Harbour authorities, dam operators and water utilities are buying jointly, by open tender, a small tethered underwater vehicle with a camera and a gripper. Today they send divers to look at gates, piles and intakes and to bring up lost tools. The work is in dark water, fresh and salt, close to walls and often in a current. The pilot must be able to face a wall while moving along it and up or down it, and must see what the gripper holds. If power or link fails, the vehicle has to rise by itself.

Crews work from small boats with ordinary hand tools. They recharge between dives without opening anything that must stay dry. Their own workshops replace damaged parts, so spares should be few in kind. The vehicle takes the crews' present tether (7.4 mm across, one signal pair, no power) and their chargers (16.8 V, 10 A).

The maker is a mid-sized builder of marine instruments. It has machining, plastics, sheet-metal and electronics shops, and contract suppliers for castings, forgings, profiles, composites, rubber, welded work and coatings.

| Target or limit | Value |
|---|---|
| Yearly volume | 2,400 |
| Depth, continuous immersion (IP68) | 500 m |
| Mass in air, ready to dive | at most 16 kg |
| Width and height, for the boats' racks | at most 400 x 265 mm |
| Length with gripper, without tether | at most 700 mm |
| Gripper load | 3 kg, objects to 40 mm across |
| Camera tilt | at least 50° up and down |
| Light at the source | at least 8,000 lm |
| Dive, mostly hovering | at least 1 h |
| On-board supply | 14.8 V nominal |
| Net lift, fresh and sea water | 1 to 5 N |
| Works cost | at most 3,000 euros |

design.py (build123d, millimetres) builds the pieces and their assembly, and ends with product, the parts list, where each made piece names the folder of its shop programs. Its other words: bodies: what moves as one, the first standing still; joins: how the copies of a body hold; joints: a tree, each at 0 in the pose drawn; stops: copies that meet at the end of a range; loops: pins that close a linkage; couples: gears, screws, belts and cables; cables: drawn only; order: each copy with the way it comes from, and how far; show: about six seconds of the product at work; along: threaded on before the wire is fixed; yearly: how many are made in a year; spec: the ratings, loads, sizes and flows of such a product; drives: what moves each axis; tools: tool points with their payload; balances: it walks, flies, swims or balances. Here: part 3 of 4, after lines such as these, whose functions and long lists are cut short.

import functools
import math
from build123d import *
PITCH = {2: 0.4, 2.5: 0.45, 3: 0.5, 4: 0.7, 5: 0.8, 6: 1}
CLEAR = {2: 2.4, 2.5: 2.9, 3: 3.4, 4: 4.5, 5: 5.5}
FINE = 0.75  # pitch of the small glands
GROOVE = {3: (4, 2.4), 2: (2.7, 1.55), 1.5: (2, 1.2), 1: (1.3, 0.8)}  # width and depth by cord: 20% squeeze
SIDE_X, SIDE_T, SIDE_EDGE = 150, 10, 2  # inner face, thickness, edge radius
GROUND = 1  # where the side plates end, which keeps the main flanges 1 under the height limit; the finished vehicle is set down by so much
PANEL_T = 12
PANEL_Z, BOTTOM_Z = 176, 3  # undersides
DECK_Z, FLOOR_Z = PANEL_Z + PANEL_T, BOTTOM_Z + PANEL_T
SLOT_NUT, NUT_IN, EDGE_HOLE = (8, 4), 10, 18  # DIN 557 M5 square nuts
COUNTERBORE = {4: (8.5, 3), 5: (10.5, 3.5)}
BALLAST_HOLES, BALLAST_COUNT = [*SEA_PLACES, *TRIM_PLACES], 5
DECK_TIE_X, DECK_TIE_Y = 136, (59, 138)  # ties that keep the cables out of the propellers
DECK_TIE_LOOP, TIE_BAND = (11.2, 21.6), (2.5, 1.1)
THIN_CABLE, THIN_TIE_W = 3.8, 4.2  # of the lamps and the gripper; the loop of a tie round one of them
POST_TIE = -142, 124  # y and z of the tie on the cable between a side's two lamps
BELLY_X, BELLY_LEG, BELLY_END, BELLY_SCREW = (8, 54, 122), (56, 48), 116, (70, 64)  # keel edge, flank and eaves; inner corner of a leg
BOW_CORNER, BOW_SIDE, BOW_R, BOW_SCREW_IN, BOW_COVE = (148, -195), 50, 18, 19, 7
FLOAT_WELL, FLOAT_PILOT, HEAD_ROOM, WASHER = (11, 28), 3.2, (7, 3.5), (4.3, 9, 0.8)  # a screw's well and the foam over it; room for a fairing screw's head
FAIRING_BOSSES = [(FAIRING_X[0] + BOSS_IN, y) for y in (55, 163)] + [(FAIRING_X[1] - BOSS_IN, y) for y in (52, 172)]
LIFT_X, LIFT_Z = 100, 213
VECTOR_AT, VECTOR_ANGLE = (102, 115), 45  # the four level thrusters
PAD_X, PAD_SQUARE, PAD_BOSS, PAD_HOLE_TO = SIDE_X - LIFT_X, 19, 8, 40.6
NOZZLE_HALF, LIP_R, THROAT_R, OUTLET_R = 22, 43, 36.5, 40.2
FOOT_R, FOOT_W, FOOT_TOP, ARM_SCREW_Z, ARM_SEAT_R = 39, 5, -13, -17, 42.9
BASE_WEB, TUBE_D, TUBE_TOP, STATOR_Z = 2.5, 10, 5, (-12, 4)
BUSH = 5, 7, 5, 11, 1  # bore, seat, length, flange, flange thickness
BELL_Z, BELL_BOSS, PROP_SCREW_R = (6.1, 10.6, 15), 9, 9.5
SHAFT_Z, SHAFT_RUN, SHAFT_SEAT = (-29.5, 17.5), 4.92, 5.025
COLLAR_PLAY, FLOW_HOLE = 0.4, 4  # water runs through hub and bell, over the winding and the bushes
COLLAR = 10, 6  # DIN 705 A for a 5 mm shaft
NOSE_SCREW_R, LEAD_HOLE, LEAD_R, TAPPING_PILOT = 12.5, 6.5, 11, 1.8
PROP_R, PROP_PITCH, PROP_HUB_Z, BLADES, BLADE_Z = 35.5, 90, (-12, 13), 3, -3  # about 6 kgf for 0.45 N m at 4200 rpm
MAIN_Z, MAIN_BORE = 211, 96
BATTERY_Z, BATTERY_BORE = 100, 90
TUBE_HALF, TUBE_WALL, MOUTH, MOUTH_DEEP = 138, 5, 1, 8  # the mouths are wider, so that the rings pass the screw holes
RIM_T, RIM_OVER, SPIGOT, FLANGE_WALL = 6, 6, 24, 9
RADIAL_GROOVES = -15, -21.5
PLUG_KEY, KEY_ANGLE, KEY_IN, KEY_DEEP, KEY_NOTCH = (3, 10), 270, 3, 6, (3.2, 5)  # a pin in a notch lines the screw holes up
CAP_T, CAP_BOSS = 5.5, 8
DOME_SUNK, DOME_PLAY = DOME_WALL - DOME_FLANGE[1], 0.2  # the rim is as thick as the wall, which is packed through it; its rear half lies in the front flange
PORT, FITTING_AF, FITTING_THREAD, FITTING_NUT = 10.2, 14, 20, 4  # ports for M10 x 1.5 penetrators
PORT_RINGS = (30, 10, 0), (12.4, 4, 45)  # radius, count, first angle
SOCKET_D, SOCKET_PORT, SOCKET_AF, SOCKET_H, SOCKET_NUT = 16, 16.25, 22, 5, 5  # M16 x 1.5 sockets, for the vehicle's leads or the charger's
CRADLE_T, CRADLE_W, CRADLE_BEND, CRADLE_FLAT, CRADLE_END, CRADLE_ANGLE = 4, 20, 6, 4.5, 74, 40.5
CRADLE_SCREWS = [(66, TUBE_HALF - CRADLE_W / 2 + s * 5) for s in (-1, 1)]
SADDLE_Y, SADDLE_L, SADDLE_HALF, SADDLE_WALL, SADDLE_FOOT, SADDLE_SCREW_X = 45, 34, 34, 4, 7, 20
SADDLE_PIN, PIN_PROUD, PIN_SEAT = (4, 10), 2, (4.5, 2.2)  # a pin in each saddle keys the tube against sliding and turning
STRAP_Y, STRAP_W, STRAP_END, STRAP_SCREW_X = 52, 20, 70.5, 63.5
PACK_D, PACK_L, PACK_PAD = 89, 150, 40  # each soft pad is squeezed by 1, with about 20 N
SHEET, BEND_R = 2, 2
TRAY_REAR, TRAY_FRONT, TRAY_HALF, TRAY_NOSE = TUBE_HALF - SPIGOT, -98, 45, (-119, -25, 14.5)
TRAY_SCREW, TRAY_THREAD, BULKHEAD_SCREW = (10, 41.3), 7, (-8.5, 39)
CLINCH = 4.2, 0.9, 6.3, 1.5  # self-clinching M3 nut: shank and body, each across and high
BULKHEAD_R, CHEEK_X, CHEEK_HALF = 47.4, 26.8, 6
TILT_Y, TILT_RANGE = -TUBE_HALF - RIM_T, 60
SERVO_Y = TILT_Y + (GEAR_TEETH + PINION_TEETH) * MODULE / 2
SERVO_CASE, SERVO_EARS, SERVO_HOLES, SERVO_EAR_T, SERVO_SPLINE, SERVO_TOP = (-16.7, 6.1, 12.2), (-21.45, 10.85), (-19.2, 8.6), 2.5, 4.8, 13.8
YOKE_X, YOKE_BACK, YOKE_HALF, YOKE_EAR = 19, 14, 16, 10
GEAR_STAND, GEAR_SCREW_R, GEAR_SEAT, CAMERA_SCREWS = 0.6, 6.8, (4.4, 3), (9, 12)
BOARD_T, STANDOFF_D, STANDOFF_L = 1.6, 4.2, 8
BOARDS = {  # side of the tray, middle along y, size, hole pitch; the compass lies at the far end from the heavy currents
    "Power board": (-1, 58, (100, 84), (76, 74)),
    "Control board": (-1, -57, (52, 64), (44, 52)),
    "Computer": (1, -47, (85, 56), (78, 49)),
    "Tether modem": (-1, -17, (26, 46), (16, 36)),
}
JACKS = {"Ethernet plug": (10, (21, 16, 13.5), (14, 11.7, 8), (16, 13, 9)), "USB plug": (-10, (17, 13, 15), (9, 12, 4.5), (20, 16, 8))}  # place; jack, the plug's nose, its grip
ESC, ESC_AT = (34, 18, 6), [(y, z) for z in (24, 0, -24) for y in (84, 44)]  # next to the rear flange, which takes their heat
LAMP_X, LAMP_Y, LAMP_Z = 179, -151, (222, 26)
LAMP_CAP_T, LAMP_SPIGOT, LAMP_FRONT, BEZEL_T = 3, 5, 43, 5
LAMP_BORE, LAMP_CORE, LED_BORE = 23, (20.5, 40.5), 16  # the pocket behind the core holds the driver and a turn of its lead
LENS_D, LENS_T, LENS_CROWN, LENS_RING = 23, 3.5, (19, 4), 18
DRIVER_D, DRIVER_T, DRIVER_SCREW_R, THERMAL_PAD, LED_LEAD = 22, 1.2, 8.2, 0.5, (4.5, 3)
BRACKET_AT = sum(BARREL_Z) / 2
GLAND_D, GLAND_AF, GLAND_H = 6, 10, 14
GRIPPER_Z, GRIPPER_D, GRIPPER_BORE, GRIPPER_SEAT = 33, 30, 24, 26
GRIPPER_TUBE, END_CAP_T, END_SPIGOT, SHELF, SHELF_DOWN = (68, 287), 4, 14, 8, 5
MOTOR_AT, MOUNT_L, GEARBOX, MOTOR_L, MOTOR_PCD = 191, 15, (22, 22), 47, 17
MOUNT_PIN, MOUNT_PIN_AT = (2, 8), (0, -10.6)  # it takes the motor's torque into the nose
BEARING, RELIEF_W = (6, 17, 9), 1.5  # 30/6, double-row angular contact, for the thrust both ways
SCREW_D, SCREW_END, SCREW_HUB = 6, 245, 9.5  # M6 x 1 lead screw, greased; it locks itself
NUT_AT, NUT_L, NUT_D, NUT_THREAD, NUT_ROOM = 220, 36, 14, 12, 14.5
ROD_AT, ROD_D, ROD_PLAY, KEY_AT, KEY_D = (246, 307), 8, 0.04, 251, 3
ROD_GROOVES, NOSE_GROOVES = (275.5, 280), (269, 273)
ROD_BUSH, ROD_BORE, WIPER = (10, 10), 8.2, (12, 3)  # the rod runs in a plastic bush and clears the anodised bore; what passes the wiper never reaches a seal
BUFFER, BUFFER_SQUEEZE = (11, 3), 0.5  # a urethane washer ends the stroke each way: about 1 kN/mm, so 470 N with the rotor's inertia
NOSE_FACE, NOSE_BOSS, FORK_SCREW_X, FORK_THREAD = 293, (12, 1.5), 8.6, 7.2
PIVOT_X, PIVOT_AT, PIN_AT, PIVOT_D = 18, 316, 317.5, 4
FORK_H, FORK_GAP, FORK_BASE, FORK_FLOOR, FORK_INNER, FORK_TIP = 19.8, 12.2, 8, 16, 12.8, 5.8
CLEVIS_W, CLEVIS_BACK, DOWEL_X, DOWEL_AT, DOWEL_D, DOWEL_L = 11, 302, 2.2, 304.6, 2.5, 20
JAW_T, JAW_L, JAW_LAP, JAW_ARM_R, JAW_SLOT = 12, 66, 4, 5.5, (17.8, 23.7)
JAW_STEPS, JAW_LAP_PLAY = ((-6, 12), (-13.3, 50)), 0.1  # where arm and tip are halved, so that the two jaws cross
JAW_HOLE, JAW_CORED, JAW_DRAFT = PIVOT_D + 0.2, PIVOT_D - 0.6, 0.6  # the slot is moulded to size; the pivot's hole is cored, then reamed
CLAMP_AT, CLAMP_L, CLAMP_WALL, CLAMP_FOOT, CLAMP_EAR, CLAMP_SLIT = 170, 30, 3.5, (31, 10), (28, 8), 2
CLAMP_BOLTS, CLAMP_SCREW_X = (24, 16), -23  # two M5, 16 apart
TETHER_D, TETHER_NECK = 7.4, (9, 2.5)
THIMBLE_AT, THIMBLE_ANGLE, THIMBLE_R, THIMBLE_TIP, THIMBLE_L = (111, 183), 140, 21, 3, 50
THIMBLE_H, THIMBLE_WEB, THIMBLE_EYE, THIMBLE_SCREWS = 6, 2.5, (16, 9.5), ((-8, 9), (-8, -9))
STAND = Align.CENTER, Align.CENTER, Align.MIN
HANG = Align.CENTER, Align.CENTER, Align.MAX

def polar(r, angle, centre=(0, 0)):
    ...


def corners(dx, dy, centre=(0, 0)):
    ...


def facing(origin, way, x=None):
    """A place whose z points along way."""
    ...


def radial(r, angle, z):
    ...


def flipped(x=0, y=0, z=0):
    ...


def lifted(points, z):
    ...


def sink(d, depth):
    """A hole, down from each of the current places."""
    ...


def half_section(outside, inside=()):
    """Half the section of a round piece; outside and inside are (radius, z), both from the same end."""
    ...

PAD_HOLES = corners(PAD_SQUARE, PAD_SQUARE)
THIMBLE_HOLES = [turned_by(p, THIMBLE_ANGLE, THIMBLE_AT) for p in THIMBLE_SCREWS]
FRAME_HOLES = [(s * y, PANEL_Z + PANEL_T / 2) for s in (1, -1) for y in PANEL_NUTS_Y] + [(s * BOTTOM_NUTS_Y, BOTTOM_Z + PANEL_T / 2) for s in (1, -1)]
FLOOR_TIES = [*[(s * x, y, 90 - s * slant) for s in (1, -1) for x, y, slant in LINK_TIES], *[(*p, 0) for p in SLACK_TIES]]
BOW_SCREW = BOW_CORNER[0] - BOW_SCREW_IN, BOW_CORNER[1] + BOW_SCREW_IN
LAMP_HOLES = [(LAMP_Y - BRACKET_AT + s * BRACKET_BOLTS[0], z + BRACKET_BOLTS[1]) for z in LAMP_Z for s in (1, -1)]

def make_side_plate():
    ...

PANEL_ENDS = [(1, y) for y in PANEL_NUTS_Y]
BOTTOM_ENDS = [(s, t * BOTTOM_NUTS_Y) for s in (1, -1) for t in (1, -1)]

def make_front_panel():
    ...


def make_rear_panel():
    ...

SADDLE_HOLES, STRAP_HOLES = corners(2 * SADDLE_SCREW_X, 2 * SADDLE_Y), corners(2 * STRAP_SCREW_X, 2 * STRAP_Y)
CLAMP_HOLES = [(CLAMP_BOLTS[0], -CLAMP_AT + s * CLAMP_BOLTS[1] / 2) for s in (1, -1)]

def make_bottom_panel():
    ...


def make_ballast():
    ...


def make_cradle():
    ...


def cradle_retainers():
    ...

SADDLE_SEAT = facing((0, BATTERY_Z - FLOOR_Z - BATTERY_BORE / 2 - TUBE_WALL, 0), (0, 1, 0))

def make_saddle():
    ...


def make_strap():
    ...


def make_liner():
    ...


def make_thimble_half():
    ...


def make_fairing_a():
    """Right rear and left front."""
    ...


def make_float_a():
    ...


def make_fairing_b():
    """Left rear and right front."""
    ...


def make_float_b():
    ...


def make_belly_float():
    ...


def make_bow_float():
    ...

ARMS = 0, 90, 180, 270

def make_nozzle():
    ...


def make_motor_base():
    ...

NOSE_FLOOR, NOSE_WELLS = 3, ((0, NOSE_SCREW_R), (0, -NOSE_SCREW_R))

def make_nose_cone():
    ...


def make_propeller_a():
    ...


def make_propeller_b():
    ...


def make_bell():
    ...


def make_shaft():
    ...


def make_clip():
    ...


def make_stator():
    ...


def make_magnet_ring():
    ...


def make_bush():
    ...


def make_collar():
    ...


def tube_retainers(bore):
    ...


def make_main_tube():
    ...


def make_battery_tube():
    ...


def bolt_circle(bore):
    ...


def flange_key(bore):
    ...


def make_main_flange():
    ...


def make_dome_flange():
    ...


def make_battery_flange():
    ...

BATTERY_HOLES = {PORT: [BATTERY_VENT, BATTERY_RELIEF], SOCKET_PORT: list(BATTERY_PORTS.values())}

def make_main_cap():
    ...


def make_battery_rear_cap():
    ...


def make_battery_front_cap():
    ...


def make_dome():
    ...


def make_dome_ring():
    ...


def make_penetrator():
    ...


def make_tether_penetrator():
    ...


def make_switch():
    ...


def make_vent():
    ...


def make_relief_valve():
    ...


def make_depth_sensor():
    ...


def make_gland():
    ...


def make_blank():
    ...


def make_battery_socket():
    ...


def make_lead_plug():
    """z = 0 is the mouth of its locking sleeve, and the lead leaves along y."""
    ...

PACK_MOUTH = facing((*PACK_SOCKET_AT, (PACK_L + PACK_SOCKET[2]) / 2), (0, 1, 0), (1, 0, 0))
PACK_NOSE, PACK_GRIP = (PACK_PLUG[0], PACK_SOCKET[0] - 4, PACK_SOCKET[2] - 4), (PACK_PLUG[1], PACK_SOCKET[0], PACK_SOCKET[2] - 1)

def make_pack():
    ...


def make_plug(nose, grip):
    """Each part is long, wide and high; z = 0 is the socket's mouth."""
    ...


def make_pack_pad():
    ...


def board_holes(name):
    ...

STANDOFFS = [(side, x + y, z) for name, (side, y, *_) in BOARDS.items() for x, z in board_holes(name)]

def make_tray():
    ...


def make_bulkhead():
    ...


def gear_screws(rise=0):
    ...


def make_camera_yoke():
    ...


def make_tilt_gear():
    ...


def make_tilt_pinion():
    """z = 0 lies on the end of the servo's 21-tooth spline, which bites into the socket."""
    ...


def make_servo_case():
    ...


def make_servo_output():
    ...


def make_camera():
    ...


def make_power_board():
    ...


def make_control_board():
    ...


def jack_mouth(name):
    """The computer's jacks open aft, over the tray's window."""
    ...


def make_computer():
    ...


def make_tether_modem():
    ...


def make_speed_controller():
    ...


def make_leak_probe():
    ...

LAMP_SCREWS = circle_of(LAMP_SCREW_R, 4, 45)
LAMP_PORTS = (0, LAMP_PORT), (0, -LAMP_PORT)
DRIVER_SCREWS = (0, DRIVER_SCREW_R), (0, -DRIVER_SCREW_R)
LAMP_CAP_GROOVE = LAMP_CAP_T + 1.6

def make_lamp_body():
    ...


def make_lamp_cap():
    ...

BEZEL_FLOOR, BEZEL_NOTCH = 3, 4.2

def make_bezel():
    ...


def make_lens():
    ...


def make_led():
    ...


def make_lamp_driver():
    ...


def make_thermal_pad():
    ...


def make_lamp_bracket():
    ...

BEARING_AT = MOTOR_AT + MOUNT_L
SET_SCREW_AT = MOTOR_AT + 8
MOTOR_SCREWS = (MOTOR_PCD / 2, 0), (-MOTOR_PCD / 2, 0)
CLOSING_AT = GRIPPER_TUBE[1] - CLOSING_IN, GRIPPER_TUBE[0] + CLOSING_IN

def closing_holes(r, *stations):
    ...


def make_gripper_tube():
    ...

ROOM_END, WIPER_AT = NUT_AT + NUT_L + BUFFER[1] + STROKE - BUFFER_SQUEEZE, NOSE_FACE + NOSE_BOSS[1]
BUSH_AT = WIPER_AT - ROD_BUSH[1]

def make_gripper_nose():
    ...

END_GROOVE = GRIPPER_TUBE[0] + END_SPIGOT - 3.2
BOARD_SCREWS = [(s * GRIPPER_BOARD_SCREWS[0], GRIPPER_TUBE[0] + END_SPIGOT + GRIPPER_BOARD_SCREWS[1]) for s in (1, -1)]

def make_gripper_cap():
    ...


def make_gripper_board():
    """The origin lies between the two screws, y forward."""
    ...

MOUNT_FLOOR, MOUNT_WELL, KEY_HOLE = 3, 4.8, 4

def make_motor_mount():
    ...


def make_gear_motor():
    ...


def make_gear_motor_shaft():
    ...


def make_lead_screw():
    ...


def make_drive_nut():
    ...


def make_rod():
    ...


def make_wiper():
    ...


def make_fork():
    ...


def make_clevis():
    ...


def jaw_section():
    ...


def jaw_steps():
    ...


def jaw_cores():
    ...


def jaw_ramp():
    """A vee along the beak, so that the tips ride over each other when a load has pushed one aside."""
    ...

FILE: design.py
def jaw_moulding():
    """Drafted both ways from the face on which the two jaws lap."""
    parting = Plane.XY.offset(-JAW_LAP_PLAY)
    with BuildPart() as jaw:
        with BuildSketch(parting):
            add(jaw_section())
        extrude(amount=JAW_LAP_PLAY - JAW_T / 2, taper=JAW_DRAFT)
        with BuildSketch(parting):
            add(jaw_section())
            add(jaw_steps(), mode=Mode.SUBTRACT)
        extrude(amount=JAW_LAP_PLAY + JAW_T / 2, taper=JAW_DRAFT)
        add(jaw_cores(), mode=Mode.SUBTRACT)
        add(jaw_ramp(), mode=Mode.SUBTRACT)
    return jaw.part


def make_jaw():
    with BuildPart() as jaw:
        add(jaw_moulding())
        Hole(PIVOT_D / 2)
    return jaw.part


def clamp_section():
    r, drop = GRIPPER_D / 2, GRIPPER_Z - FLOOR_Z
    with BuildSketch() as sketch:
        Circle(r + CLAMP_WALL)
        with Locations((-10, -drop)):
            Rectangle(CLAMP_FOOT[0] + 10, CLAMP_FOOT[1], align=Align.MIN)
        Rectangle(CLAMP_EAR[0], 2 * CLAMP_EAR[1], align=(Align.MAX, Align.CENTER))
        split(bisect_by=Plane.ZX.offset(-drop))
        Circle(r, mode=Mode.SUBTRACT)
    return sketch.sketch


def make_gripper_clamp():
    with BuildPart() as clamp:
        extrude(clamp_section(), CLAMP_L / 2, both=True)
        Box(CLAMP_EAR[0], CLAMP_SLIT, CLAMP_L, align=(Align.MAX, Align.CENTER, Align.CENTER), mode=Mode.SUBTRACT)
        with Locations(*[facing((CLAMP_BOLTS[0], FLOOR_Z - GRIPPER_Z, s * CLAMP_BOLTS[1] / 2), (0, -1, 0)) for s in (1, -1)]):
            sink(5, CLAMP_FOOT[1])
        with Locations(facing((CLAMP_SCREW_X, CLAMP_EAR[1], 0), (0, 1, 0))):
            sink(CLEAR[4], CLAMP_EAR[1])
            sink(4, 2 * CLAMP_EAR[1])
    return clamp.part


# ================================================================ standard parts
# Frame, thruster, propeller, set and pivot screws carry a dry locking patch; the bearing nut gets threadlocker.
def make_screw(kind, d, length):
    """The origin is the middle of the face that bears on the work; the shank points to -z."""
    r, tip = d / 2, 0.12 * d
    shank = [(r - tip, -length), (r, tip - length)]
    head = {"cap": {2: 1.9, 2.5: 2.25, 3: 2.75, 4: 3.5}.get(d), "button": 0.95 * d, "sunk": 1.12 * d, "tapping": 0.95 * d, "set": r}[kind]
    outline = {"cap": [*shank, (r, 0), (head, 0), (head, 0.9 * d), (head - 0.1 * d, d)],
               "button": [*shank, (r, 0), (head, 0), (head, 0.08 * d), (0.86 * d, 0.22 * d), (0.66 * d, 0.42 * d), (0.38 * d, 0.55 * d)],
               "sunk": [*shank, (r, r - head), (head, 0)],
               "tapping": [(0.1 * d, -length), (r, 0.8 * d - length), (r, 0), (head, 0), (head, 0.48 * d), (0.62 * d, 0.83 * d)],
               "set": [*shank, (r, 0)]}[kind]
    with BuildPart() as screw:
        revolve(half_section(outline), Axis.Z)
        with BuildSketch(Plane.XY.offset(outline[-1][1])):
            if kind == "tapping":
                Rectangle(d, 0.22 * d)
                Rectangle(0.22 * d, d)
            else:
                RegularPolygon({"cap": 0.4, "set": 0.25}.get(kind, 0.31) * d, 6, major_radius=False)
        extrude(amount=-0.42 * d, mode=Mode.SUBTRACT)
    return screw.part


def make_shoulder_screw(shoulder, thread):
    with BuildPart() as screw:
        revolve(half_section([(1.2, -shoulder - thread), (1.5, 0.3 - shoulder - thread), (1.5, -shoulder), (PIVOT_D / 2 - 0.015, -shoulder), (PIVOT_D / 2 - 0.015, 0), (3.2, 0), (3.2, 1.7), (2.9, 2)]), Axis.Z)
        with BuildSketch(Plane.XY.offset(2)):
            RegularPolygon(1, 6, major_radius=False)
        extrude(amount=-1.6, mode=Mode.SUBTRACT)
    return screw.part


def make_thumb_screw():
    with BuildPart() as screw:
        with BuildSketch(Plane.XY.offset(6)):
            Circle(8)
            with PolarLocations(8.3, 20):
                Circle(0.7, mode=Mode.SUBTRACT)
        extrude(amount=3.5)
        revolve(half_section([(1.6, -16), (2, -15.5), (2, 0), (4, 0), (4, 6)]), Axis.Z)
    return screw.part


def make_nut(d, af, height, sides=6, collar=0):
    with BuildPart() as nut:
        with BuildSketch():
            RegularPolygon(af / 2, sides, major_radius=False, rotation=45 * (sides == 4))
        extrude(amount=height)
        if collar:
            Cylinder(af * 0.45, collar, align=STAND)
        Hole(d / 2)
    return nut.part


def make_clinch_nut():
    with BuildPart() as nut:
        Cylinder(CLINCH[0] / 2, CLINCH[1], align=HANG)
        Cylinder(CLINCH[2] / 2, CLINCH[3], align=STAND)
        Hole(3 / 2)
    return nut.part


def make_sleeve(outside, bore, length, align=STAND):
    with BuildPart() as sleeve:
        Cylinder(outside / 2, length, align=align)
        Hole(bore / 2)
    return sleeve.part


def make_dowel(d, length):
    with BuildPart() as pin:
        Cylinder(d / 2, length, align=STAND)
        chamfer(pin.edges().filter_by(GeomType.CIRCLE), d / 10)
    return pin.part


def make_o_ring(bore, cord):
    with BuildPart() as ring:
        Torus((bore + cord) / 2, cord / 2)
    return ring.part


def make_tie():
    """Drawn tight round both legs of the tether, which run along z."""
    with BuildPart() as tie:
        with BuildSketch():
            SlotOverall(2 * TETHER_D + 2.6, TETHER_D + 2.6)
            SlotOverall(2 * TETHER_D, TETHER_D, mode=Mode.SUBTRACT)
        extrude(amount=2.4, both=True)
        with Locations((TETHER_D + 3.4, 0)):
            Box(5.6, 8, 7.9)
            fillet(tie.edges().filter_by(Axis.Y).group_by(Axis.X)[-1], 1.2)
            Box(2, 8, 5.2, mode=Mode.SUBTRACT)
    return tie.part


def make_panel_tie(width, height):
    """Passes through a panel, whose far face is z = 0, and round the cables on it."""
    (band, t), r = TIE_BAND, width / 3
    with BuildPart() as tie:
        with BuildSketch(Plane.XZ) as loop:
            with Locations((0, -height / 2)):
                Rectangle(width + 2 * t, height + 2 * t)
                fillet(loop.vertices().group_by(Axis.Y)[0], r + t)
                fillet(loop.vertices().group_by(Axis.Y)[-1], t)
            with BuildSketch(mode=Mode.SUBTRACT) as inside:
                Rectangle(width, height, align=(Align.CENTER, Align.MAX))
                fillet(inside.vertices().group_by(Axis.Y)[0], r)
        extrude(amount=band / 2, both=True)
        with Locations((0, 0, -height - t / 2)):
            Box(4.6, 4.6, 3.6, align=HANG)
    return tie.part


# ================================================================ where each copy stands
SIDES = 1, -1
QUARTERS = (1, -1), (-1, -1), (1, 1), (-1, 1)  # front right, front left, rear right, rear left
ALONG_X = Plane.YZ.location
DOWN, UP, FORE, AFT = (0, 0, -1), (0, 0, 1), (0, -1, 0), (0, 1, 0)


def ahead(z, station=0, x=0):
    """On an axis along the vehicle: z forward, y up."""
    return facing((x, -station, z), (0, -1, 0), (1, 0, 0))


def astern(z, y):
    return facing((0, y, z), (0, 1, 0), (-1, 0, 0))


def on(frames, *places):
    return [frame * (place if isinstance(place, Location) else Pos(place)) for frame in frames for place in places]


def quarter(sx, sy, z):
    """A centre panel's place: the same piece serves both sides, turned over."""
    return Pos(Z=z + PANEL_T * (sx != sy)) * Rot(180 * (sy < 0), 180 * (sx < 0), 0)


def in_quarters(points, z, down=False):
    return [(flipped if down else Pos)(sx * x, sy * y, z) for sx, sy in QUARTERS for x, y in points]


THRUSTER_NAMES = "right lift", "left lift", "front right", "front left", "rear right", "rear left"
THRUSTERS = [Pos(s * LIFT_X, 0, LIFT_Z) * Rot(Z=180 * (s < 0)) for s in SIDES] + [
    facing((sx * VECTOR_AT[0], sy * VECTOR_AT[1], PANEL_Z - PAD_X), (sx * polar(1, VECTOR_ANGLE)[1], -sy * polar(1, VECTOR_ANGLE)[0], 0), (0, 0, 1)) for sx, sy in QUARTERS]
ROTORS = [t * Rot(Z=-90 * (k == 1)) for k, t in enumerate(THRUSTERS)]
HANDS = "ABAABB"
PROPELLERS = [f"Propeller {hand}-{HANDS[:k + 1].count(hand)}" for k, hand in enumerate(HANDS)]
COLLAR_PLACE = Pos(Z=-NOZZLE_HALF - BUSH[4] - COLLAR_PLAY - COLLAR[1] / 2) * Rot(Z=45)
PANELS = [quarter(sx, sy, PANEL_Z) for sx, sy in QUARTERS]
MAIN_ENDS = astern(MAIN_Z, TUBE_HALF), ahead(MAIN_Z, TUBE_HALF)
BATTERY_ENDS = astern(BATTERY_Z, TUBE_HALF), ahead(BATTERY_Z, TUBE_HALF)
CAP_FACE = RIM_T + CAP_T
PORT_OF = {name: polar(PORT_RINGS[0][0], angle) for name, angle in zip(
    ("front right", "right lift", "tether", "switch", "left lift", "front left", "rear left", "gripper", "lamps", "rear right"), range(0, 360, 36))}
PORT_OF.update({name: polar(PORT_RINGS[1][0], 45 + 90 * k) for k, name in enumerate(("vent", "plus", "minus", "depth"))})
main_port = lambda name: MAIN_ENDS[0] * Pos(-PORT_OF[name][0], PORT_OF[name][1], CAP_FACE) * Rot(Z=30)
MAIN_PENETRATORS = [*THRUSTER_NAMES, "gripper", "lamps", "plus", "minus"]
FITTINGS = [main_port(name) for name in (*MAIN_PENETRATORS, "tether", "switch", "vent", "depth")] + on(BATTERY_ENDS[:1], *lifted(BATTERY_HOLES[PORT], CAP_FACE))
SOCKETS = on(BATTERY_ENDS[:1], *lifted(BATTERY_HOLES[SOCKET_PORT], CAP_FACE))
PACK = astern(BATTERY_Z, 0)
TRAY = Pos(Z=MAIN_Z) * ALONG_X

BULKHEAD, YOKE = ahead(MAIN_Z, -TRAY_FRONT), ahead(MAIN_Z, -TILT_Y - YOKE_BACK)
SERVO = facing((SHEET, SERVO_Y, MAIN_Z), (1, 0, 0), (0, 0, 1))
tray_side = lambda side, y, z, off: facing((SHEET / 2 + side * (off + SHEET / 2), y, MAIN_Z + z), (side, 0, 0), (0, side, 0))
BOARD_AT = {name: tray_side(side, y, 0, STANDOFF_L - SHEET) for name, (side, y, *_) in BOARDS.items()}
LAMPS = [ahead(z, -LAMP_Y, s * LAMP_X) * Rot(Z=180 * (s < 0)) for s in SIDES for z in LAMP_Z]
BRACKETS = [facing((s * (SIDE_X + SIDE_T), LAMP_Y - BRACKET_AT, z), (0, -s, 0), (s, 0, 0)) for s in SIDES for z in LAMP_Z]
LAMP_FITTINGS = on(LAMPS, *[flipped(*p) for p in LAMP_PORTS])
BLANKED = 4  # the chain of lamps ends at the upper left one
GRIPPER = ahead(GRIPPER_Z)
flat_at = lambda station: Pos(0, -station, GRIPPER_Z) * Rot(Z=180)
GRIPPER_GLAND = GRIPPER * flipped(z=GRIPPER_TUBE[0] - END_CAP_T)
GRIPPER_BOARD_AT = flat_at(BOARD_SCREWS[0][1]) * Pos(Z=-SHELF_DOWN)
THIMBLE = Pos(*THIMBLE_AT, PANEL_Z - THIMBLE_H) * Rot(Z=THIMBLE_ANGLE)
TIES_AT = 64, 73.5, 83
SADDLES = [ahead(FLOOR_Z, s * SADDLE_Y) for s in SIDES]
CRADLES = [Pos(Z=MAIN_Z) * Rot(Z=180 * (s < 0)) * Pos(Y=TUBE_HALF - CRADLE_W / 2) for s in SIDES]
FAIRINGS = {hand: [Pos(Z=DECK_Z) * Rot(Z=angle) for angle in angles] for hand, angles in (("A", (180, 0)), ("B", (180, 0)))}
FLOAT_SEATS = in_quarters([BELLY_SCREW], PANEL_Z - FLOAT_WELL[1], down=True) + [flipped(s * BOW_SCREW[0], BOW_SCREW[1], PANEL_Z - FLOAT_WELL[1]) for s in SIDES]
LAMP_SEATS = [facing((s * SIDE_X, y, z), (-s, 0, 0)) for s in SIDES for y, z in LAMP_HOLES]
DRIVERS = on(LAMPS, flipped(z=LAMP_CORE[0] - THERMAL_PAD))
slot_nuts = lambda ends: [facing((s * (SIDE_X - NUT_IN + SLOT_NUT[1] / 2), y, PANEL_T / 2), (-s, 0, 0), (0, 1, 0)) for s, y in ends]
in_groove = lambda z, cord: (0, 0, z + GROOVE[cord][0] / 2)

PLACES = {
    "Side plate": [Pos(X=SIDE_X) * ALONG_X, Pos(X=-SIDE_X - SIDE_T) * ALONG_X],
    "Front panel": PANELS[:2],
    "Rear panel": PANELS[2:],
    "Bottom panel": [Pos(Z=BOTTOM_Z)],
    "Slot nut": on(PANELS, *slot_nuts(PANEL_ENDS)) + on([Pos(Z=BOTTOM_Z)], *slot_nuts(BOTTOM_ENDS)),
    "Frame screw": [facing((s * (SIDE_X + SIDE_T), y, z), (s, 0, 0)) for s in SIDES for y, z in FRAME_HOLES],
    "Ballast": [Pos(*p, FLOOR_Z) for p in BALLAST_HOLES[:BALLAST_COUNT]],
    "Ballast screw": [flipped(*p, BOTTOM_Z + COUNTERBORE[5][1]) for p in BALLAST_HOLES[:BALLAST_COUNT]],
    "Belly float": [Pos(Z=PANEL_Z) * Rot(Z=180 * (s < 0)) for s in SIDES],
    "Bow float": [Pos(s * BOW_CORNER[0], BOW_CORNER[1], PANEL_Z) * Rot(Z=90 * (s > 0)) for s in SIDES],
    "Washer": FLOAT_SEATS + LAMP_SEATS,
    "Float screw": on(FLOAT_SEATS, (0, 0, WASHER[2])),
    "Cradle": CRADLES,
    "Cradle screw": in_quarters(CRADLE_SCREWS, DECK_Z),
    "Housing screw": on(CRADLES, *cradle_retainers()),
    "Saddle": SADDLES,
    "Saddle screw": [flipped(*p, BOTTOM_Z + COUNTERBORE[4][1]) for p in SADDLE_HOLES],
    "Saddle pin": on(SADDLES, SADDLE_SEAT * Pos(Z=PIN_PROUD - SADDLE_PIN[1])),
    "Strap": [Pos(0, s * STRAP_Y, FLOOR_Z) for s in SIDES],
    "Strap liner": [Pos(0, s * STRAP_Y, BATTERY_Z) for s in SIDES],
    "Strap screw": [flipped(*p, BOTTOM_Z + COUNTERBORE[4][1]) for p in STRAP_HOLES],
    "Lock nut": [Pos(*p, FLOOR_Z + SHEET) for p in STRAP_HOLES] + [flipped(*p, PANEL_Z - 2 * THIMBLE_H) for p in THIMBLE_HOLES],
    "Thimble half": [THIMBLE, THIMBLE * flipped()],
    "Thimble screw": [Pos(*p, DECK_Z) for p in THIMBLE_HOLES],
    "Cable tie": [THIMBLE * facing((x, 0, 0), (1, 0, 0), (0, s, 0)) for x, s in zip(TIES_AT, (1, -1, 1))],
    "Deck tie": in_quarters([(DECK_TIE_X, y) for y in DECK_TIE_Y], DECK_Z),
    "Floor tie": [Pos(x, y, BOTTOM_Z) * Rot(Z=angle) * flipped() for x, y, angle in FLOOR_TIES],
    "Post tie": [facing((s * SIDE_X, *POST_TIE), (-s, 0, 0), AFT) for s in SIDES],
    "Fairing A": FAIRINGS["A"],
    "Fairing B": FAIRINGS["B"],
    "Float A": FAIRINGS["A"],
    "Float B": FAIRINGS["B"],
    "Fairing screw": in_quarters(FAIRING_BOSSES, PANEL_Z, down=True),

    "Nozzle": THRUSTERS,
    "Insert": on(THRUSTERS, *[facing((PAD_X, y, z), (1, 0, 0)) for y, z in PAD_HOLES]),
    "Thruster screw": [t * facing((PAD_X + (SIDE_T if k < 2 else PANEL_T), y, z), (1, 0, 0)) for k, t in enumerate(THRUSTERS) for y, z in PAD_HOLES],
    "Motor base": THRUSTERS,
    "Arm screw": on(THRUSTERS, *[radial(ARM_SEAT_R, a, ARM_SCREW_Z) for a in ARMS]),
    "Nose cone": on(THRUSTERS, flipped(z=-NOZZLE_HALF)),
    "Nose screw": on(THRUSTERS, *[flipped(0, s * NOSE_SCREW_R, -NOZZLE_HALF - NOSE_FLOOR) for s in SIDES]),
    "Bush": on(THRUSTERS, (0, 0, TUBE_TOP), flipped(z=-NOZZLE_HALF)),
    "Stator": THRUSTERS,
    "Magnet ring": ROTORS,
    "Bell": ROTORS,
    "Shaft": ROTORS,
    "Shaft clip": on(ROTORS, (0, 0, BELL_Z[2])),
    "Collar": on(ROTORS, COLLAR_PLACE),
    "Set screw": on(ROTORS, COLLAR_PLACE * radial(SHAFT_RUN / 2 + 3, 0, 0)) + [GRIPPER * radial(1.5 + 3, 90, SET_SCREW_AT)],
    "Propeller A": [r for r, hand in zip(ROTORS, HANDS) if hand == "A"],
    "Propeller B": [r for r, hand in zip(ROTORS, HANDS) if hand == "B"],
    "Propeller screw": on(ROTORS, *[(0, s * PROP_SCREW_R, PROP_HUB_Z[1]) for s in SIDES]),

    "Main tube": [ahead(MAIN_Z)],
    "Main flange": [MAIN_ENDS[0]],
    "Dome flange": [MAIN_ENDS[1]],
    "Main radial ring": on(MAIN_ENDS, *[in_groove(z, 3) for z in RADIAL_GROOVES]),
    "Main face ring": [end * Pos(Z=RIM_T - sunk - GROOVE[2][1] / 2) for end, sunk in zip(MAIN_ENDS, (0, DOME_SUNK))],
    "Main cap": on(MAIN_ENDS[:1], (0, 0, RIM_T)),
    "Dome": on(MAIN_ENDS[1:], (0, 0, RIM_T)),
    "Dome ring": on(MAIN_ENDS[1:], (0, 0, RIM_T)),
    "Cap screw": on(MAIN_ENDS, *lifted(bolt_circle(MAIN_BORE), CAP_FACE)) + on(BATTERY_ENDS, *lifted(bolt_circle(BATTERY_BORE), CAP_FACE)),
    "Penetrator": FITTINGS[:10],
    "Tether penetrator": FITTINGS[10:11],
    "Switch": FITTINGS[11:12],
    "Vent": [FITTINGS[12], FITTINGS[14]],
    "Relief valve": FITTINGS[15:],
    "Depth sensor": FITTINGS[13:14],
    "Port ring": on(FITTINGS, (0, 0, GROOVE[1.5][1] / 2)),
    "Port nut": on(FITTINGS, flipped(z=-CAP_T - CAP_BOSS)),
    "Battery tube": [ahead(BATTERY_Z)],
    "Battery flange": list(BATTERY_ENDS),
    "Battery radial ring": on(BATTERY_ENDS, *[in_groove(z, 3) for z in RADIAL_GROOVES]),
    "Battery face ring": on(BATTERY_ENDS, (0, 0, RIM_T - GROOVE[2][1] / 2)),
    "Battery rear cap": on(BATTERY_ENDS[:1], (0, 0, RIM_T)),
    "Battery front cap": on(BATTERY_ENDS[1:], (0, 0, RIM_T)),
    "Battery socket": SOCKETS,
    "Socket ring": on(SOCKETS, (0, 0, GROOVE[1.5][1] / 2)),
    "Socket nut": on(SOCKETS, flipped(z=-CAP_T - CAP_BOSS)),
    "Lead plug": on(SOCKETS, (0, 0, SOCKET_H)),
    "Retaining screw": on([ahead(BATTERY_Z)], *tube_retainers(BATTERY_BORE)),
    "Plug key": [end * flange_key(bore) * Pos(Z=-KEY_DEEP) for ends, bore in ((MAIN_ENDS, MAIN_BORE), (BATTERY_ENDS, BATTERY_BORE)) for end in ends],
    "Battery pack": [PACK],
    "Battery plug": [PACK * PACK_MOUTH],
    "Pack pad": on([PACK], (0, 0, PACK_L / 2), flipped(z=-PACK_L / 2)),

    "Tray": [TRAY],
    "Standoff": [tray_side(side, y, z, -SHEET) for side, y, z in STANDOFFS],
    **{name: [place] for name, place in BOARD_AT.items()},
    "Board screw": [place * Pos(*p, BOARD_T) for name, place in BOARD_AT.items() for p in board_holes(name)],
    **{name: [BOARD_AT["Computer"] * jack_mouth(name)] for name in JACKS},
    "Speed controller": [tray_side(1, y, z, 0) for y, z in ESC_AT],
    "Leak probe": [tray_side(1, 55, 4 - TRAY_HALF, 0)],
    "Tray screw": [TRAY * facing((TRAY_REAR - SHEET, s * TRAY_SCREW[1], TRAY_SCREW[0]), (-1, 0, 0)) for s in SIDES],
    "Clinch nut": [TRAY * facing((TRAY_FRONT + SHEET, s * BULKHEAD_SCREW[1], BULKHEAD_SCREW[0]), (1, 0, 0)) for s in SIDES],
    "Bulkhead": [BULKHEAD],
    "Bulkhead screw": on([BULKHEAD], *[(BULKHEAD_SCREW[0], s * BULKHEAD_SCREW[1], SHEET) for s in SIDES]),
    "Servo case": [SERVO],
    "Servo output": [SERVO],
    "Servo screw": on([SERVO], *[flipped(x, 0, -SHEET) for x in SERVO_HOLES]),
    "Servo nut": on([SERVO], *[Pos(x, 0, SERVO_EAR_T) * Rot(Z=30) for x in SERVO_HOLES]),
    "Tilt pinion": on([SERVO], (0, 0, SERVO_TOP)),
    "Camera yoke": [YOKE],
    "Camera": on([YOKE], (0, 0, SHEET)),
    "Tilt gear": [facing((YOKE_X, TILT_Y, MAIN_Z), (1, 0, 0), (0, 1, 0))],
    "Tilt pivot": [facing((s * (CHEEK_X + 0.2), TILT_Y, MAIN_Z), (s, 0, 0)) for s in SIDES],
    "Gear screw": on([YOKE], *gear_screws(GEAR_SEAT[1])),
    "Pivot nut": [facing((s * (YOKE_X - SHEET), TILT_Y, MAIN_Z), (-s, 0, 0), FORE) for s in SIDES],
    "Camera screw": on([YOKE], *[flipped(*p) for p in corners(2 * CAMERA_SCREWS[0], 2 * CAMERA_SCREWS[1])]) + on([SERVO], (0, 0, SERVO_TOP + 2)),

    "Lamp body": LAMPS,
    "Lamp cap": LAMPS,
    "Lamp cap ring": on(LAMPS, in_groove(LAMP_CAP_GROOVE, 1.5)),
    "Thermal pad": on(LAMPS, flipped(z=LAMP_CORE[0])),
    "Lamp driver": DRIVERS,
    "Driver screw": on(DRIVERS, *lifted(DRIVER_SCREWS[::-1], DRIVER_T)) + on([GRIPPER_BOARD_AT], *[(x, 0, BOARD_T) for x, z in BOARD_SCREWS]),
    "Main LED": on(LAMPS[::2], (0, 0, LAMP_CORE[1])),
    "Work LED": on(LAMPS[1::2], (0, 0, LAMP_CORE[1])),
    "Lens ring": on(LAMPS, (0, 0, LAMP_FRONT - GROOVE[1.5][1] / 2)),
    "Lens": on(LAMPS, (0, 0, LAMP_FRONT)),
    "Bezel": on(LAMPS, (0, 0, LAMP_FRONT)),
    "Lamp screw": on(LAMPS, *lifted(LAMP_SCREWS, LAMP_FRONT + BEZEL_FLOOR), *[flipped(*p) for p in LAMP_SCREWS]),
    "Gland": [p for k, p in enumerate(LAMP_FITTINGS) if k != BLANKED] + [GRIPPER_GLAND],
    "Blank": [LAMP_FITTINGS[BLANKED]],
    "Gland ring": on([*LAMP_FITTINGS, GRIPPER_GLAND], (0, 0, GROOVE[1][1] / 2)),
    "Lamp bracket": BRACKETS,
    "Bracket screw": on(BRACKETS, facing((0.1, 0, 0), (-1, 0, 0))),
    "Lamp bolt": on(LAMP_SEATS, (0, 0, WASHER[2])),

    "Gripper tube": [GRIPPER],
    "Gripper nose": [GRIPPER],
    "Gripper cap": [GRIPPER],
    "Closing screw": on([GRIPPER], *closing_holes(GRIPPER_D / 2, *CLOSING_AT)),
    "Gripper ring": on([GRIPPER], *[in_groove(z, 1.5) for z in (*NOSE_GROOVES, END_GROOVE)]),
    "Rod ring": on([GRIPPER], *[in_groove(z, 1.5) for z in ROD_GROOVES]),
    "Rod bush": [ahead(GRIPPER_Z, BUSH_AT)],
    "Wiper": [ahead(GRIPPER_Z, WIPER_AT)],
    "Buffer": [ahead(GRIPPER_Z, NUT_AT + NUT_L), ahead(GRIPPER_Z, CLEVIS_BACK - BUFFER[1])],
    "Gripper board": [GRIPPER_BOARD_AT],
    "Motor mount": [GRIPPER],
    "Mount pin": on([GRIPPER], (*MOUNT_PIN_AT, BEARING_AT - MOUNT_PIN[1] / 2)),
    "Gear motor": [ahead(GRIPPER_Z, MOTOR_AT)],
    "Gear motor shaft": [ahead(GRIPPER_Z, MOTOR_AT)],
    "Motor screw": on([GRIPPER], *lifted(MOTOR_SCREWS, MOTOR_AT + MOUNT_FLOOR)),
    "Lead screw": [GRIPPER],
    "Bearing inner ring": [ahead(GRIPPER_Z, BEARING_AT)],
    "Bearing outer ring": [ahead(GRIPPER_Z, BEARING_AT)],
    "Bearing nut": [ahead(GRIPPER_Z, BEARING_AT + BEARING[2])],
    "Drive nut": [GRIPPER],
    "Rod": [GRIPPER],
    "Key pin": [GRIPPER * radial(0.8 - NUT_D / 2, 90, KEY_AT)],
    "Fork": [flat_at(NOSE_FACE)],
    "Fork screw": on([GRIPPER], *[(s * FORK_SCREW_X, 0, NOSE_FACE + FORK_BASE) for s in SIDES]),
    "Clevis": [flat_at(PIN_AT)],
    "Clevis dowel": on([flat_at(DOWEL_AT)], *[(s * DOWEL_X, 0, -DOWEL_L / 2) for s in SIDES]),
    "Jaw": [Pos(PIVOT_X, -PIVOT_AT, GRIPPER_Z) * Rot(X=180), Pos(-PIVOT_X, -PIVOT_AT, GRIPPER_Z) * Rot(Z=180)],
    "Jaw pivot": [Pos(x, -y, GRIPPER_Z + FORK_H / 2) for x, y in ((PIVOT_X, PIVOT_AT), (-PIVOT_X, PIVOT_AT), (0, PIN_AT))],
    "Gripper clamp": [ahead(GRIPPER_Z, CLAMP_AT)],
    "Clamp bolt": [flipped(*p, BOTTOM_Z + COUNTERBORE[5][1]) for p in CLAMP_HOLES],
    "Thumb screw": [Pos(CLAMP_SCREW_X, -CLAMP_AT, GRIPPER_Z + CLAMP_EAR[1])],
}


def copies(name, piece):
    return [Pos(Z=-GROUND) * place * piece for place in PLACES[name]]


if __name__ == "__main__":
    assembly = Compound(children=[
        *copies("Side plate", make_side_plate()),  # Side plate
        *copies("Front panel", make_front_panel()),  # Front panel
        *copies("Rear panel", make_rear_panel()),  # Rear panel
        *copies("Bottom panel", make_bottom_panel()),  # Bottom panel
        *copies("Slot nut", make_nut(5, *SLOT_NUT, sides=4)),  # Slot nut
        *copies("Frame screw", make_screw("button", 5, 25)),  # Frame screw
        *copies("Ballast", make_ballast()),  # Ballast
        *copies("Ballast screw", make_screw("button", 5, 16)),  # Ballast screw
        *copies("Belly float", make_belly_float()),  # Belly float
        *copies("Bow float", make_bow_float()),  # Bow float
        *copies("Washer", make_sleeve(WASHER[1], WASHER[0], WASHER[2])),  # Washer
        *copies("Float screw", make_screw("tapping", 4.2, 38)),  # Float screw
        *copies("Cradle", make_cradle()),  # Cradle
        *copies("Cradle screw", make_screw("button", 4, 16)),  # Cradle screw
        *copies("Housing screw", make_screw("button", 3, 14)),  # Housing screw
        *copies("Saddle", make_saddle()),  # Saddle
        *copies("Saddle screw", make_screw("button", 4, 16)),  # Saddle screw
        *copies("Saddle pin", make_dowel(*SADDLE_PIN)),  # Saddle pin
        *copies("Strap", make_strap()),  # Strap
        *copies("Strap liner", make_liner()),  # Strap liner
        *copies("Strap screw", make_screw("button", 4, 16)),  # Strap screw
        *copies("Lock nut", make_nut(4, 7, 3.2, collar=5)),  # Lock nut
        *copies("Thimble half", make_thimble_half()),  # Thimble half
        *copies("Thimble screw", make_screw("button", 4, 30)),  # Thimble screw
        *copies("Cable tie", make_tie()),  # Cable tie
        *copies("Deck tie", make_panel_tie(*DECK_TIE_LOOP)),  # Deck tie
        *copies("Floor tie", make_panel_tie(THIN_TIE_W, PANEL_T + THIN_CABLE)),  # Floor tie
        *copies("Post tie", make_panel_tie(THIN_TIE_W, SIDE_T + THIN_CABLE)),  # Post tie
        *copies("Fairing A", make_fairing_a()),  # Fairing A
        *copies("Fairing B", make_fairing_b()),  # Fairing B
        *copies("Float A", make_float_a()),  # Float A
        *copies("Float B", make_float_b()),  # Float B
        *copies("Fairing screw", make_screw("tapping", 2.9, 19)),  # Fairing screw
        *copies("Nozzle", make_nozzle()),  # Nozzle
        *copies("Insert", make_sleeve(4, 3, 5, HANG)),  # Insert
        *copies("Thruster screw", make_screw("button", 3, 16)),  # Thruster screw
        *copies("Motor base", make_motor_base()),  # Motor base
        *copies("Arm screw", make_screw("tapping", 2.2, 9.5)),  # Arm screw
        *copies("Nose cone", make_nose_cone()),  # Nose cone
        *copies("Nose screw", make_screw("tapping", 2.2, 9.5)),  # Nose screw
        *copies("Bush", make_bush()),  # Bush
        *copies("Stator", make_stator()),  # Stator
        *copies("Magnet ring", make_magnet_ring()),  # Magnet ring
        *copies("Bell", make_bell()),  # Bell
        *copies("Shaft", make_shaft()),  # Shaft
        *copies("Shaft clip", make_clip()),  # Shaft clip
        *copies("Collar", make_collar()),  # Collar
        *copies("Set screw", make_screw("set", 3, 3)),  # Set screw
        *copies("Propeller A", make_propeller_a()),  # Propeller A
        *copies("Propeller B", make_propeller_b()),  # Propeller B
        *copies("Propeller screw", make_screw("button", 3, 6)),  # Propeller screw
        *copies("Main tube", make_main_tube()),  # Main tube
        *copies("Main flange", make_main_flange()),  # Main flange
        *copies("Dome flange", make_dome_flange()),  # Dome flange
        *copies("Main radial ring", make_o_ring(91, 3)),  # Main radial ring
        *copies("Main face ring", make_o_ring(84, 2)),  # Main face ring
        *copies("Main cap", make_main_cap()),  # Main cap
        *copies("Dome", make_dome()),  # Dome
        *copies("Dome ring", make_dome_ring()),  # Dome ring
        *copies("Cap screw", make_screw("cap", 3, 10)),  # Cap screw
        *copies("Penetrator", make_penetrator()),  # Penetrator
        *copies("Tether penetrator", make_tether_penetrator()),  # Tether penetrator
        *copies("Switch", make_switch()),  # Switch
        *copies("Vent", make_vent()),  # Vent
        *copies("Relief valve", make_relief_valve()),  # Relief valve
        *copies("Depth sensor", make_depth_sensor()),  # Depth sensor
        *copies("Port ring", make_o_ring(10.5, 1.5)),  # Port ring
        *copies("Port nut", make_nut(10, FITTING_AF, FITTING_NUT)),  # Port nut
        *copies("Battery tube", make_battery_tube()),  # Battery tube
        *copies("Battery flange", make_battery_flange()),  # Battery flange
        *copies("Battery radial ring", make_o_ring(85, 3)),  # Battery radial ring
        *copies("Battery face ring", make_o_ring(78, 2)),  # Battery face ring
        *copies("Battery rear cap", make_battery_rear_cap()),  # Battery rear cap
        *copies("Battery front cap", make_battery_front_cap()),  # Battery front cap
        *copies("Battery socket", make_battery_socket()),  # Battery socket
        *copies("Socket ring", make_o_ring(16.5, 1.5)),  # Socket ring
        *copies("Socket nut", make_nut(SOCKET_D, SOCKET_AF, SOCKET_NUT)),  # Socket nut
        *copies("Lead plug", make_lead_plug()),  # Lead plug
        *copies("Retaining screw", make_screw("button", 3, 10)),  # Retaining screw
        *copies("Plug key", make_dowel(*PLUG_KEY)),  # Plug key
        *copies("Battery pack", make_pack()),  # Battery pack
        *copies("Battery plug", make_plug(PACK_NOSE, PACK_GRIP)),  # Battery plug
        *copies("Pack pad", make_pack_pad()),  # Pack pad
        *copies("Tray", make_tray()),  # Tray
        *copies("Standoff", make_sleeve(STANDOFF_D, 3, STANDOFF_L)),  # Standoff
        *copies("Power board", make_power_board()),  # Power board
        *copies("Control board", make_control_board()),  # Control board
        *copies("Computer", make_computer()),  # Computer
        *copies("Ethernet plug", make_plug(*JACKS["Ethernet plug"][2:])),  # Ethernet plug
        *copies("USB plug", make_plug(*JACKS["USB plug"][2:])),  # USB plug
        *copies("Tether modem", make_tether_modem()),  # Tether modem
        *copies("Board screw", make_screw("button", 3, 6)),  # Board screw
        *copies("Speed controller", make_speed_controller()),  # Speed controller
        *copies("Leak probe", make_leak_probe()),  # Leak probe
        *copies("Tray screw", make_screw("cap", 3, 8)),  # Tray screw
        *copies("Clinch nut", make_clinch_nut()),  # Clinch nut
        *copies("Bulkhead", make_bulkhead()),  # Bulkhead
        *copies("Bulkhead screw", make_screw("button", 3, 6)),  # Bulkhead screw
        *copies("Servo case", make_servo_case()),  # Servo case
        *copies("Servo output", make_servo_output()),  # Servo output
        *copies("Servo screw", make_screw("cap", 2, 6)),  # Servo screw
        *copies("Servo nut", make_nut(2, 4, 1.6)),  # Servo nut
        *copies("Tilt pinion", make_tilt_pinion()),  # Tilt pinion
        *copies("Camera yoke", make_camera_yoke()),  # Camera yoke
        *copies("Camera", make_camera()),  # Camera
        *copies("Tilt gear", make_tilt_gear()),  # Tilt gear
        *copies("Gear screw", make_screw("cap", 2, 5)),  # Gear screw
        *copies("Tilt pivot", make_shoulder_screw(8, 4)),  # Tilt pivot
        *copies("Pivot nut", make_nut(3, 5.5, 1.5)),  # Pivot nut
        *copies("Camera screw", make_screw("cap", 2, 6)),  # Camera screw
        *copies("Lamp body", make_lamp_body()),  # Lamp body
        *copies("Lamp cap", make_lamp_cap()),  # Lamp cap
        *copies("Lamp cap ring", make_o_ring(20.5, 1.5)),  # Lamp cap ring
        *copies("Thermal pad", make_thermal_pad()),  # Thermal pad
        *copies("Lamp driver", make_lamp_driver()),  # Lamp driver
        *copies("Driver screw", make_screw("cap", 2, 5)),  # Driver screw
        *copies("Main LED", make_led()),  # Main LED
        *copies("Work LED", make_led()),  # Work LED
        *copies("Lens ring", make_o_ring(LENS_RING, 1.5)),  # Lens ring
        *copies("Lens", make_lens()),  # Lens
        *copies("Bezel", make_bezel()),  # Bezel
        *copies("Lamp screw", make_screw("cap", 2, 6)),  # Lamp screw
        *copies("Gland", make_gland()),  # Gland
        *copies("Blank", make_blank()),  # Blank
        *copies("Gland ring", make_o_ring(6.3, 1)),  # Gland ring
        *copies("Lamp bracket", make_lamp_bracket()),  # Lamp bracket
        *copies("Bracket screw", make_screw("sunk", 4, 10)),  # Bracket screw
        *copies("Lamp bolt", make_screw("button", 4, 16)),  # Lamp bolt
        *copies("Gripper tube", make_gripper_tube()),  # Gripper tube
        *copies("Gripper nose", make_gripper_nose()),  # Gripper nose
        *copies("Gripper cap", make_gripper_cap()),  # Gripper cap
        *copies("Closing screw", make_screw("button", 3, 6)),  # Closing screw
        *copies("Gripper ring", make_o_ring(23.5, 1.5)),  # Gripper ring
        *copies("Rod ring", make_o_ring(7.6, 1.5)),  # Rod ring
        *copies("Rod bush", make_sleeve(ROD_BUSH[0], ROD_D, ROD_BUSH[1])),  # Rod bush
        *copies("Wiper", make_wiper()),  # Wiper
        *copies("Buffer", make_sleeve(BUFFER[0], ROD_BORE, BUFFER[1])),  # Buffer
        *copies("Gripper board", make_gripper_board()),  # Gripper board
        *copies("Motor mount", make_motor_mount()),  # Motor mount
        *copies("Mount pin", make_dowel(*MOUNT_PIN)),  # Mount pin
        *copies("Gear motor", make_gear_motor()),  # Gear motor
        *copies("Gear motor shaft", make_gear_motor_shaft()),  # Gear motor shaft
        *copies("Motor screw", make_screw("cap", 2.5, 6)),  # Motor screw
        *copies("Lead screw", make_lead_screw()),  # Lead screw
        *copies("Bearing inner ring", make_sleeve(10.2, BEARING[0], BEARING[2])),  # Bearing inner ring
        *copies("Bearing outer ring", make_sleeve(BEARING[1], 10.4, BEARING[2])),  # Bearing outer ring
        *copies("Bearing nut", make_nut(6, 10, 3)),  # Bearing nut
        *copies("Drive nut", make_drive_nut()),  # Drive nut
        *copies("Rod", make_rod()),  # Rod
        *copies("Key pin", make_dowel(KEY_D, 18)),  # Key pin
        *copies("Fork", make_fork()),  # Fork
        *copies("Fork screw", make_screw("button", 2.5, 14)),  # Fork screw
        *copies("Clevis", make_clevis()),  # Clevis
        *copies("Clevis dowel", make_dowel(DOWEL_D, DOWEL_L)),  # Clevis dowel
        *copies("Jaw", make_jaw()),  # Jaw
        *copies("Jaw pivot", make_shoulder_screw((FORK_H + FORK_GAP) / 2, 4)),  # Jaw pivot
        *copies("Gripper clamp", make_gripper_clamp()),  # Gripper clamp
        *copies("Clamp bolt", make_screw("button", 5, 16)),  # Clamp bolt
        *copies("Thumb screw", make_thumb_screw()),  # Thumb screw
    ])


# ================================================================ the product
def named(name, *numbers):
    return [f"{name}-{n}" for n in numbers or range(1, len(PLACES[name]) + 1)]


def share(each, k):
    """The numbers of unit k's copies, where every unit has so many."""
    return range(k * each + 1, (k + 1) * each + 1)


def where(place, *point):
    return [round(v, 2) for v in (place * Pos(*point)).position]


def stood(x, y, z):
    """A point of the frame, once the vehicle is set down."""
    return [x, y, round(z - GROUND, 2)]

def toward(place, way=(0, 0, 1)):
    return [round(v, 4) + 0 for v in (place * Pos(way)).position - place.position]


def made(name, material, finish, **more):
    return {name: {"folder": name.lower().replace(" ", "_"), "material": material, "finish": finish, **more}}


def bought(name, sold_as, material, finish, grams=None, **more):
    return {name: {"bought": sold_as, "material": material, "finish": finish, **({"grams": grams} if grams else {}), **more}}


def thread(male, d, pitch, start, end, at=(0, 0)):
    return {"male": male, "d": d, "pitch": pitch, "from": [*at, start], "to": [*at, end]}


ALLOY, SHEET_ALLOY, PROFILE_ALLOY, STAINLESS = "aluminium 6061-T6", "aluminium 5052-H32", "aluminium 6063-T6", "stainless steel 316"
BLACK, ANODISED, YELLOW, BLUE = "#141414 plastic", "#18181a anodised", "#ecdf62 plastic", "#2f9fe0 paint"
SCREWS = {"Frame screw": "ISO7380 M5x25", "Ballast screw": "ISO7380 M5x16", "Float screw": "TAPPING 4.2x38", "Washer": "ISO7089 M4", "Cradle screw": "ISO7380 M4x16", "Housing screw": "ISO7380 M3x14", "Saddle screw": "ISO7380 M4x16",
          "Strap screw": "ISO7380 M4x16", "Lock nut": "ISO10511 M4", "Thimble screw": "ISO7380 M4x30", "Fairing screw": "TAPPING 2.9x19", "Thruster screw": "ISO7380 M3x16",
          "Arm screw": "TAPPING 2.2x9.5", "Nose screw": "TAPPING 2.2x9.5", "Set screw": "ISO4026 M3x3", "Propeller screw": "ISO7380 M3x6", "Cap screw": "ISO4762 M3x10",
          "Retaining screw": "ISO7380 M3x10", "Standoff": "STANDOFF M3x8", "Board screw": "ISO7380 M3x6", "Tray screw": "ISO4762 M3x8", "Bulkhead screw": "ISO7380 M3x6",
          "Shaft clip": "DIN6799 4", "Clinch nut": "CLINCH M3", "Servo screw": "ISO4762 M2x6", "Servo nut": "ISO4032 M2", "Gear screw": "ISO4762 M2x5", "Pivot nut": "ISO4035 M3",
          "Camera screw": "ISO4762 M2x6", "Driver screw": "ISO4762 M2x5", "Bracket screw": "ISO10642 M4x10", "Lamp bolt": "ISO7380 M4x16",
          "Motor screw": "ISO4762 M2.5x6", "Bearing nut": "ISO4035 M6", "Fork screw": "ISO7380 M2.5x14", "Closing screw": "ISO7380 M3x6", "Clamp bolt": "ISO7380 M5x16"}
O_RINGS = {"Main radial ring": "91x3", "Main face ring": "84x2", "Battery radial ring": "85x3", "Battery face ring": "78x2", "Port ring": "10.5x1.5", "Lamp cap ring": "20.5x1.5",
           "Socket ring": "16.5x1.5", "Lens ring": "18x1.5", "Gland ring": "6.3x1", "Gripper ring": "23.5x1.5", "Rod ring": "7.6x1.5"}
PORT_THREAD, GLAND_THREAD = [thread(True, 10, 1.5, 0, -FITTING_THREAD)], [thread(True, GLAND_D, FINE, 0, -7)]
THRUSTER_MOTOR = "frameless brushless outrunner motor 2416, 9 slots, 12 poles, 380 rpm/V, 14.8 V, 19 A rated, 27 A (400 W) peak, potted for flooded use"
SERVO_UNIT, GEAR_MOTOR = "hobby servo micro 13 g, metal gears, 180 deg, 0.18 N m", "planetary gear motor 22 mm, 12 V, 500 rpm, 0.35 N m, 2.5 A"
THRUST_BEARING = "double-row angular contact ball bearing 30/6, 6 x 17 x 9"

PIECES = {
    **{k: v for name in ("Side plate", "Front panel", "Rear panel", "Bottom panel") for k, v in made(name, "HDPE", BLACK).items()},
    **made("Ballast", STAINLESS, "stainless steel"),
    **made("Cradle", SHEET_ALLOY, ANODISED),
    **made("Saddle", PROFILE_ALLOY, ANODISED),
    **made("Strap", SHEET_ALLOY, ANODISED),
    **made("Thimble half", "PA6-GF30", BLACK),
    **made("Fairing A", "PC", YELLOW),
    **made("Fairing B", "PC", YELLOW),
    **made("Float A", "foam", "#e6e2d4 paint"),  # all floats are rigid syntactic foam of FOAM_DENSITY under a sealing coat, heavier than soft foam
    **made("Float B", "foam", "#e6e2d4 paint"),
    **made("Belly float", "foam", "#141414 paint"),
    **made("Bow float", "foam", "#141414 paint"),
    **made("Nozzle", "PA6-GF30", BLACK),
    **made("Motor base", "PBT-GF30", BLACK),  # it doesn't swell, so the rotor keeps its play
    **made("Nose cone", "PA6-GF30", BLACK),
    **made("Propeller A", "PC", YELLOW),
    **made("Propeller B", "PC", YELLOW),
    **made("Bell", ALLOY, ANODISED),
    **made("Shaft", STAINLESS, "stainless steel"),
    **{k: v for name in ("Main tube", "Main flange", "Dome flange", "Main cap", "Dome ring", "Battery tube", "Battery flange", "Battery rear cap", "Battery front cap",
                         "Lamp body", "Lamp cap", "Gripper tube", "Gripper nose", "Gripper cap", "Fork") for k, v in made(name, ALLOY, ANODISED).items()},
    **made("Dome", "acrylic", "clear"),
    **made("Tray", SHEET_ALLOY, "aluminium"),
    **made("Bulkhead", SHEET_ALLOY, "aluminium"),
    **made("Camera yoke", SHEET_ALLOY, "aluminium"),
    **made("Tilt gear", "acetal (POM)", "white plastic"),
    **made("Tilt pinion", "acetal (POM)", "white plastic"),
    **{k: v for name in ("Power board", "Control board", "Lamp driver", "Gripper board") for k, v in made(name, "FR4", "green plastic").items()},
    **made("Bezel", ALLOY, "aluminium"),
    **made("Lamp bracket", PROFILE_ALLOY, "#6e6e72 anodised"),
    **made("Motor mount", ALLOY, "aluminium"),
    **made("Lead screw", STAINLESS, "stainless steel", threads=[thread(True, SCREW_D, PITCH[SCREW_D], BEARING_AT + BEARING[2], SCREW_END)]),
    **made("Drive nut", "phosphor bronze", "bronze", threads=[thread(False, SCREW_D, PITCH[SCREW_D], NUT_AT, NUT_AT + NUT_THREAD)]),
    **made("Rod", STAINLESS, "stainless steel"),
    **made("Clevis", PROFILE_ALLOY, "#3f86c8 anodised"),
    **made("Jaw", "PBT-GF30", BLACK),
    **made("Gripper clamp", PROFILE_ALLOY, ANODISED),
    **{name: {"bought": code, "material": STAINLESS, "finish": "stainless steel"} for name, code in SCREWS.items()},
    **{name: {"bought": f"ORING {size}", "material": "rubber NBR", "finish": "black rubber"} for name, size in O_RINGS.items()},
    **bought("Lamp screw", "ISO4762 M2x6", STAINLESS, "blackened steel"),
    "Insert": {"bought": "INSERT M3x5"},
    **bought("Bearing inner ring", THRUST_BEARING, "bearing steel 100Cr6", "steel", 3),
    **bought("Bearing outer ring", THRUST_BEARING, "bearing steel 100Cr6", "steel", 7),
    **bought("Slot nut", "square nut DIN 557 M5", STAINLESS, "stainless steel", 1.4, threads=[thread(False, 5, PITCH[5], 0, SLOT_NUT[1])]),
    **bought("Key pin", "centre-grooved pin ISO 8742, 3 x 18", STAINLESS, "stainless steel", 1),
    **bought("Clevis dowel", "full-length grooved pin ISO 8740, 2.5 x 20", STAINLESS, "stainless steel", 0.8),
    **bought("Saddle pin", "full-length grooved pin ISO 8740, 4 x 10", STAINLESS, "stainless steel", 1),
    **bought("Plug key", "full-length grooved pin ISO 8740, 3 x 10", STAINLESS, "stainless steel", 0.6),
    **bought("Mount pin", "half-length grooved pin ISO 8745, 2 x 8", STAINLESS, "stainless steel", 0.2),
    **bought("Strap liner", "self-adhesive solid EPDM strip 20 x 3, 40 Shore A", "rubber EPDM", "black rubber", 11),
    **{k: v for name in ("Deck tie", "Floor tie", "Post tie") for k, v in bought(name, "sunproof black cable tie, 2.5 wide, 80 N", "pa66", BLACK, 0.3).items()},
    **bought("Cable tie", "sunproof black cable tie, 4.8 wide, 220 N", "pa66", BLACK, 0.7),
    **bought("Bush", "flanged plain bush 5 x 7 x 5, flange 11, PPS for use under water, 0.1% water uptake", "filled pps with solid lubricant", "dark grey plastic", 0.25),
    **bought("Stator", THRUSTER_MOTOR, "electrical steel and copper in epoxy", "#3a2a1c plastic", 42),
    **bought("Magnet ring", THRUSTER_MOTOR, "coated steel and neodymium magnets", "blackened steel", 36),
    **bought("Collar", "shaft collar DIN 705 A 5 x 10 x 6", STAINLESS, "stainless steel", 2.6,
             threads=[{"male": False, "d": 3, "pitch": PITCH[3], "from": [COLLAR[0] / 2, 0, 0], "to": [BUSH[0] / 2, 0, 0]}]),
    **bought("Penetrator", "potted cable penetrator M10 x 1.5, 100 bar", ALLOY, ANODISED, 7, threads=PORT_THREAD),  # epoxy fills the bore round the cable, here and in the glands
    **bought("Tether penetrator", "potted cable penetrator M10 x 1.5, long head for 8 mm cable, 100 bar", ALLOY, ANODISED, 8, threads=PORT_THREAD),
    **bought("Switch", "sealed rotary bulkhead switch M10 x 1.5, 24 V 1 A, 100 bar", ALLOY, BLUE, 13, threads=PORT_THREAD),
    **bought("Vent", "vent and vacuum test plug M10 x 1.5, 100 bar", ALLOY, BLUE, 8, threads=PORT_THREAD),
    **bought("Relief valve", "pressure relief valve M10 x 1.5, opens at 0.7 bar inside, tight to 100 bar outside", ALLOY, ANODISED, 10, threads=PORT_THREAD),
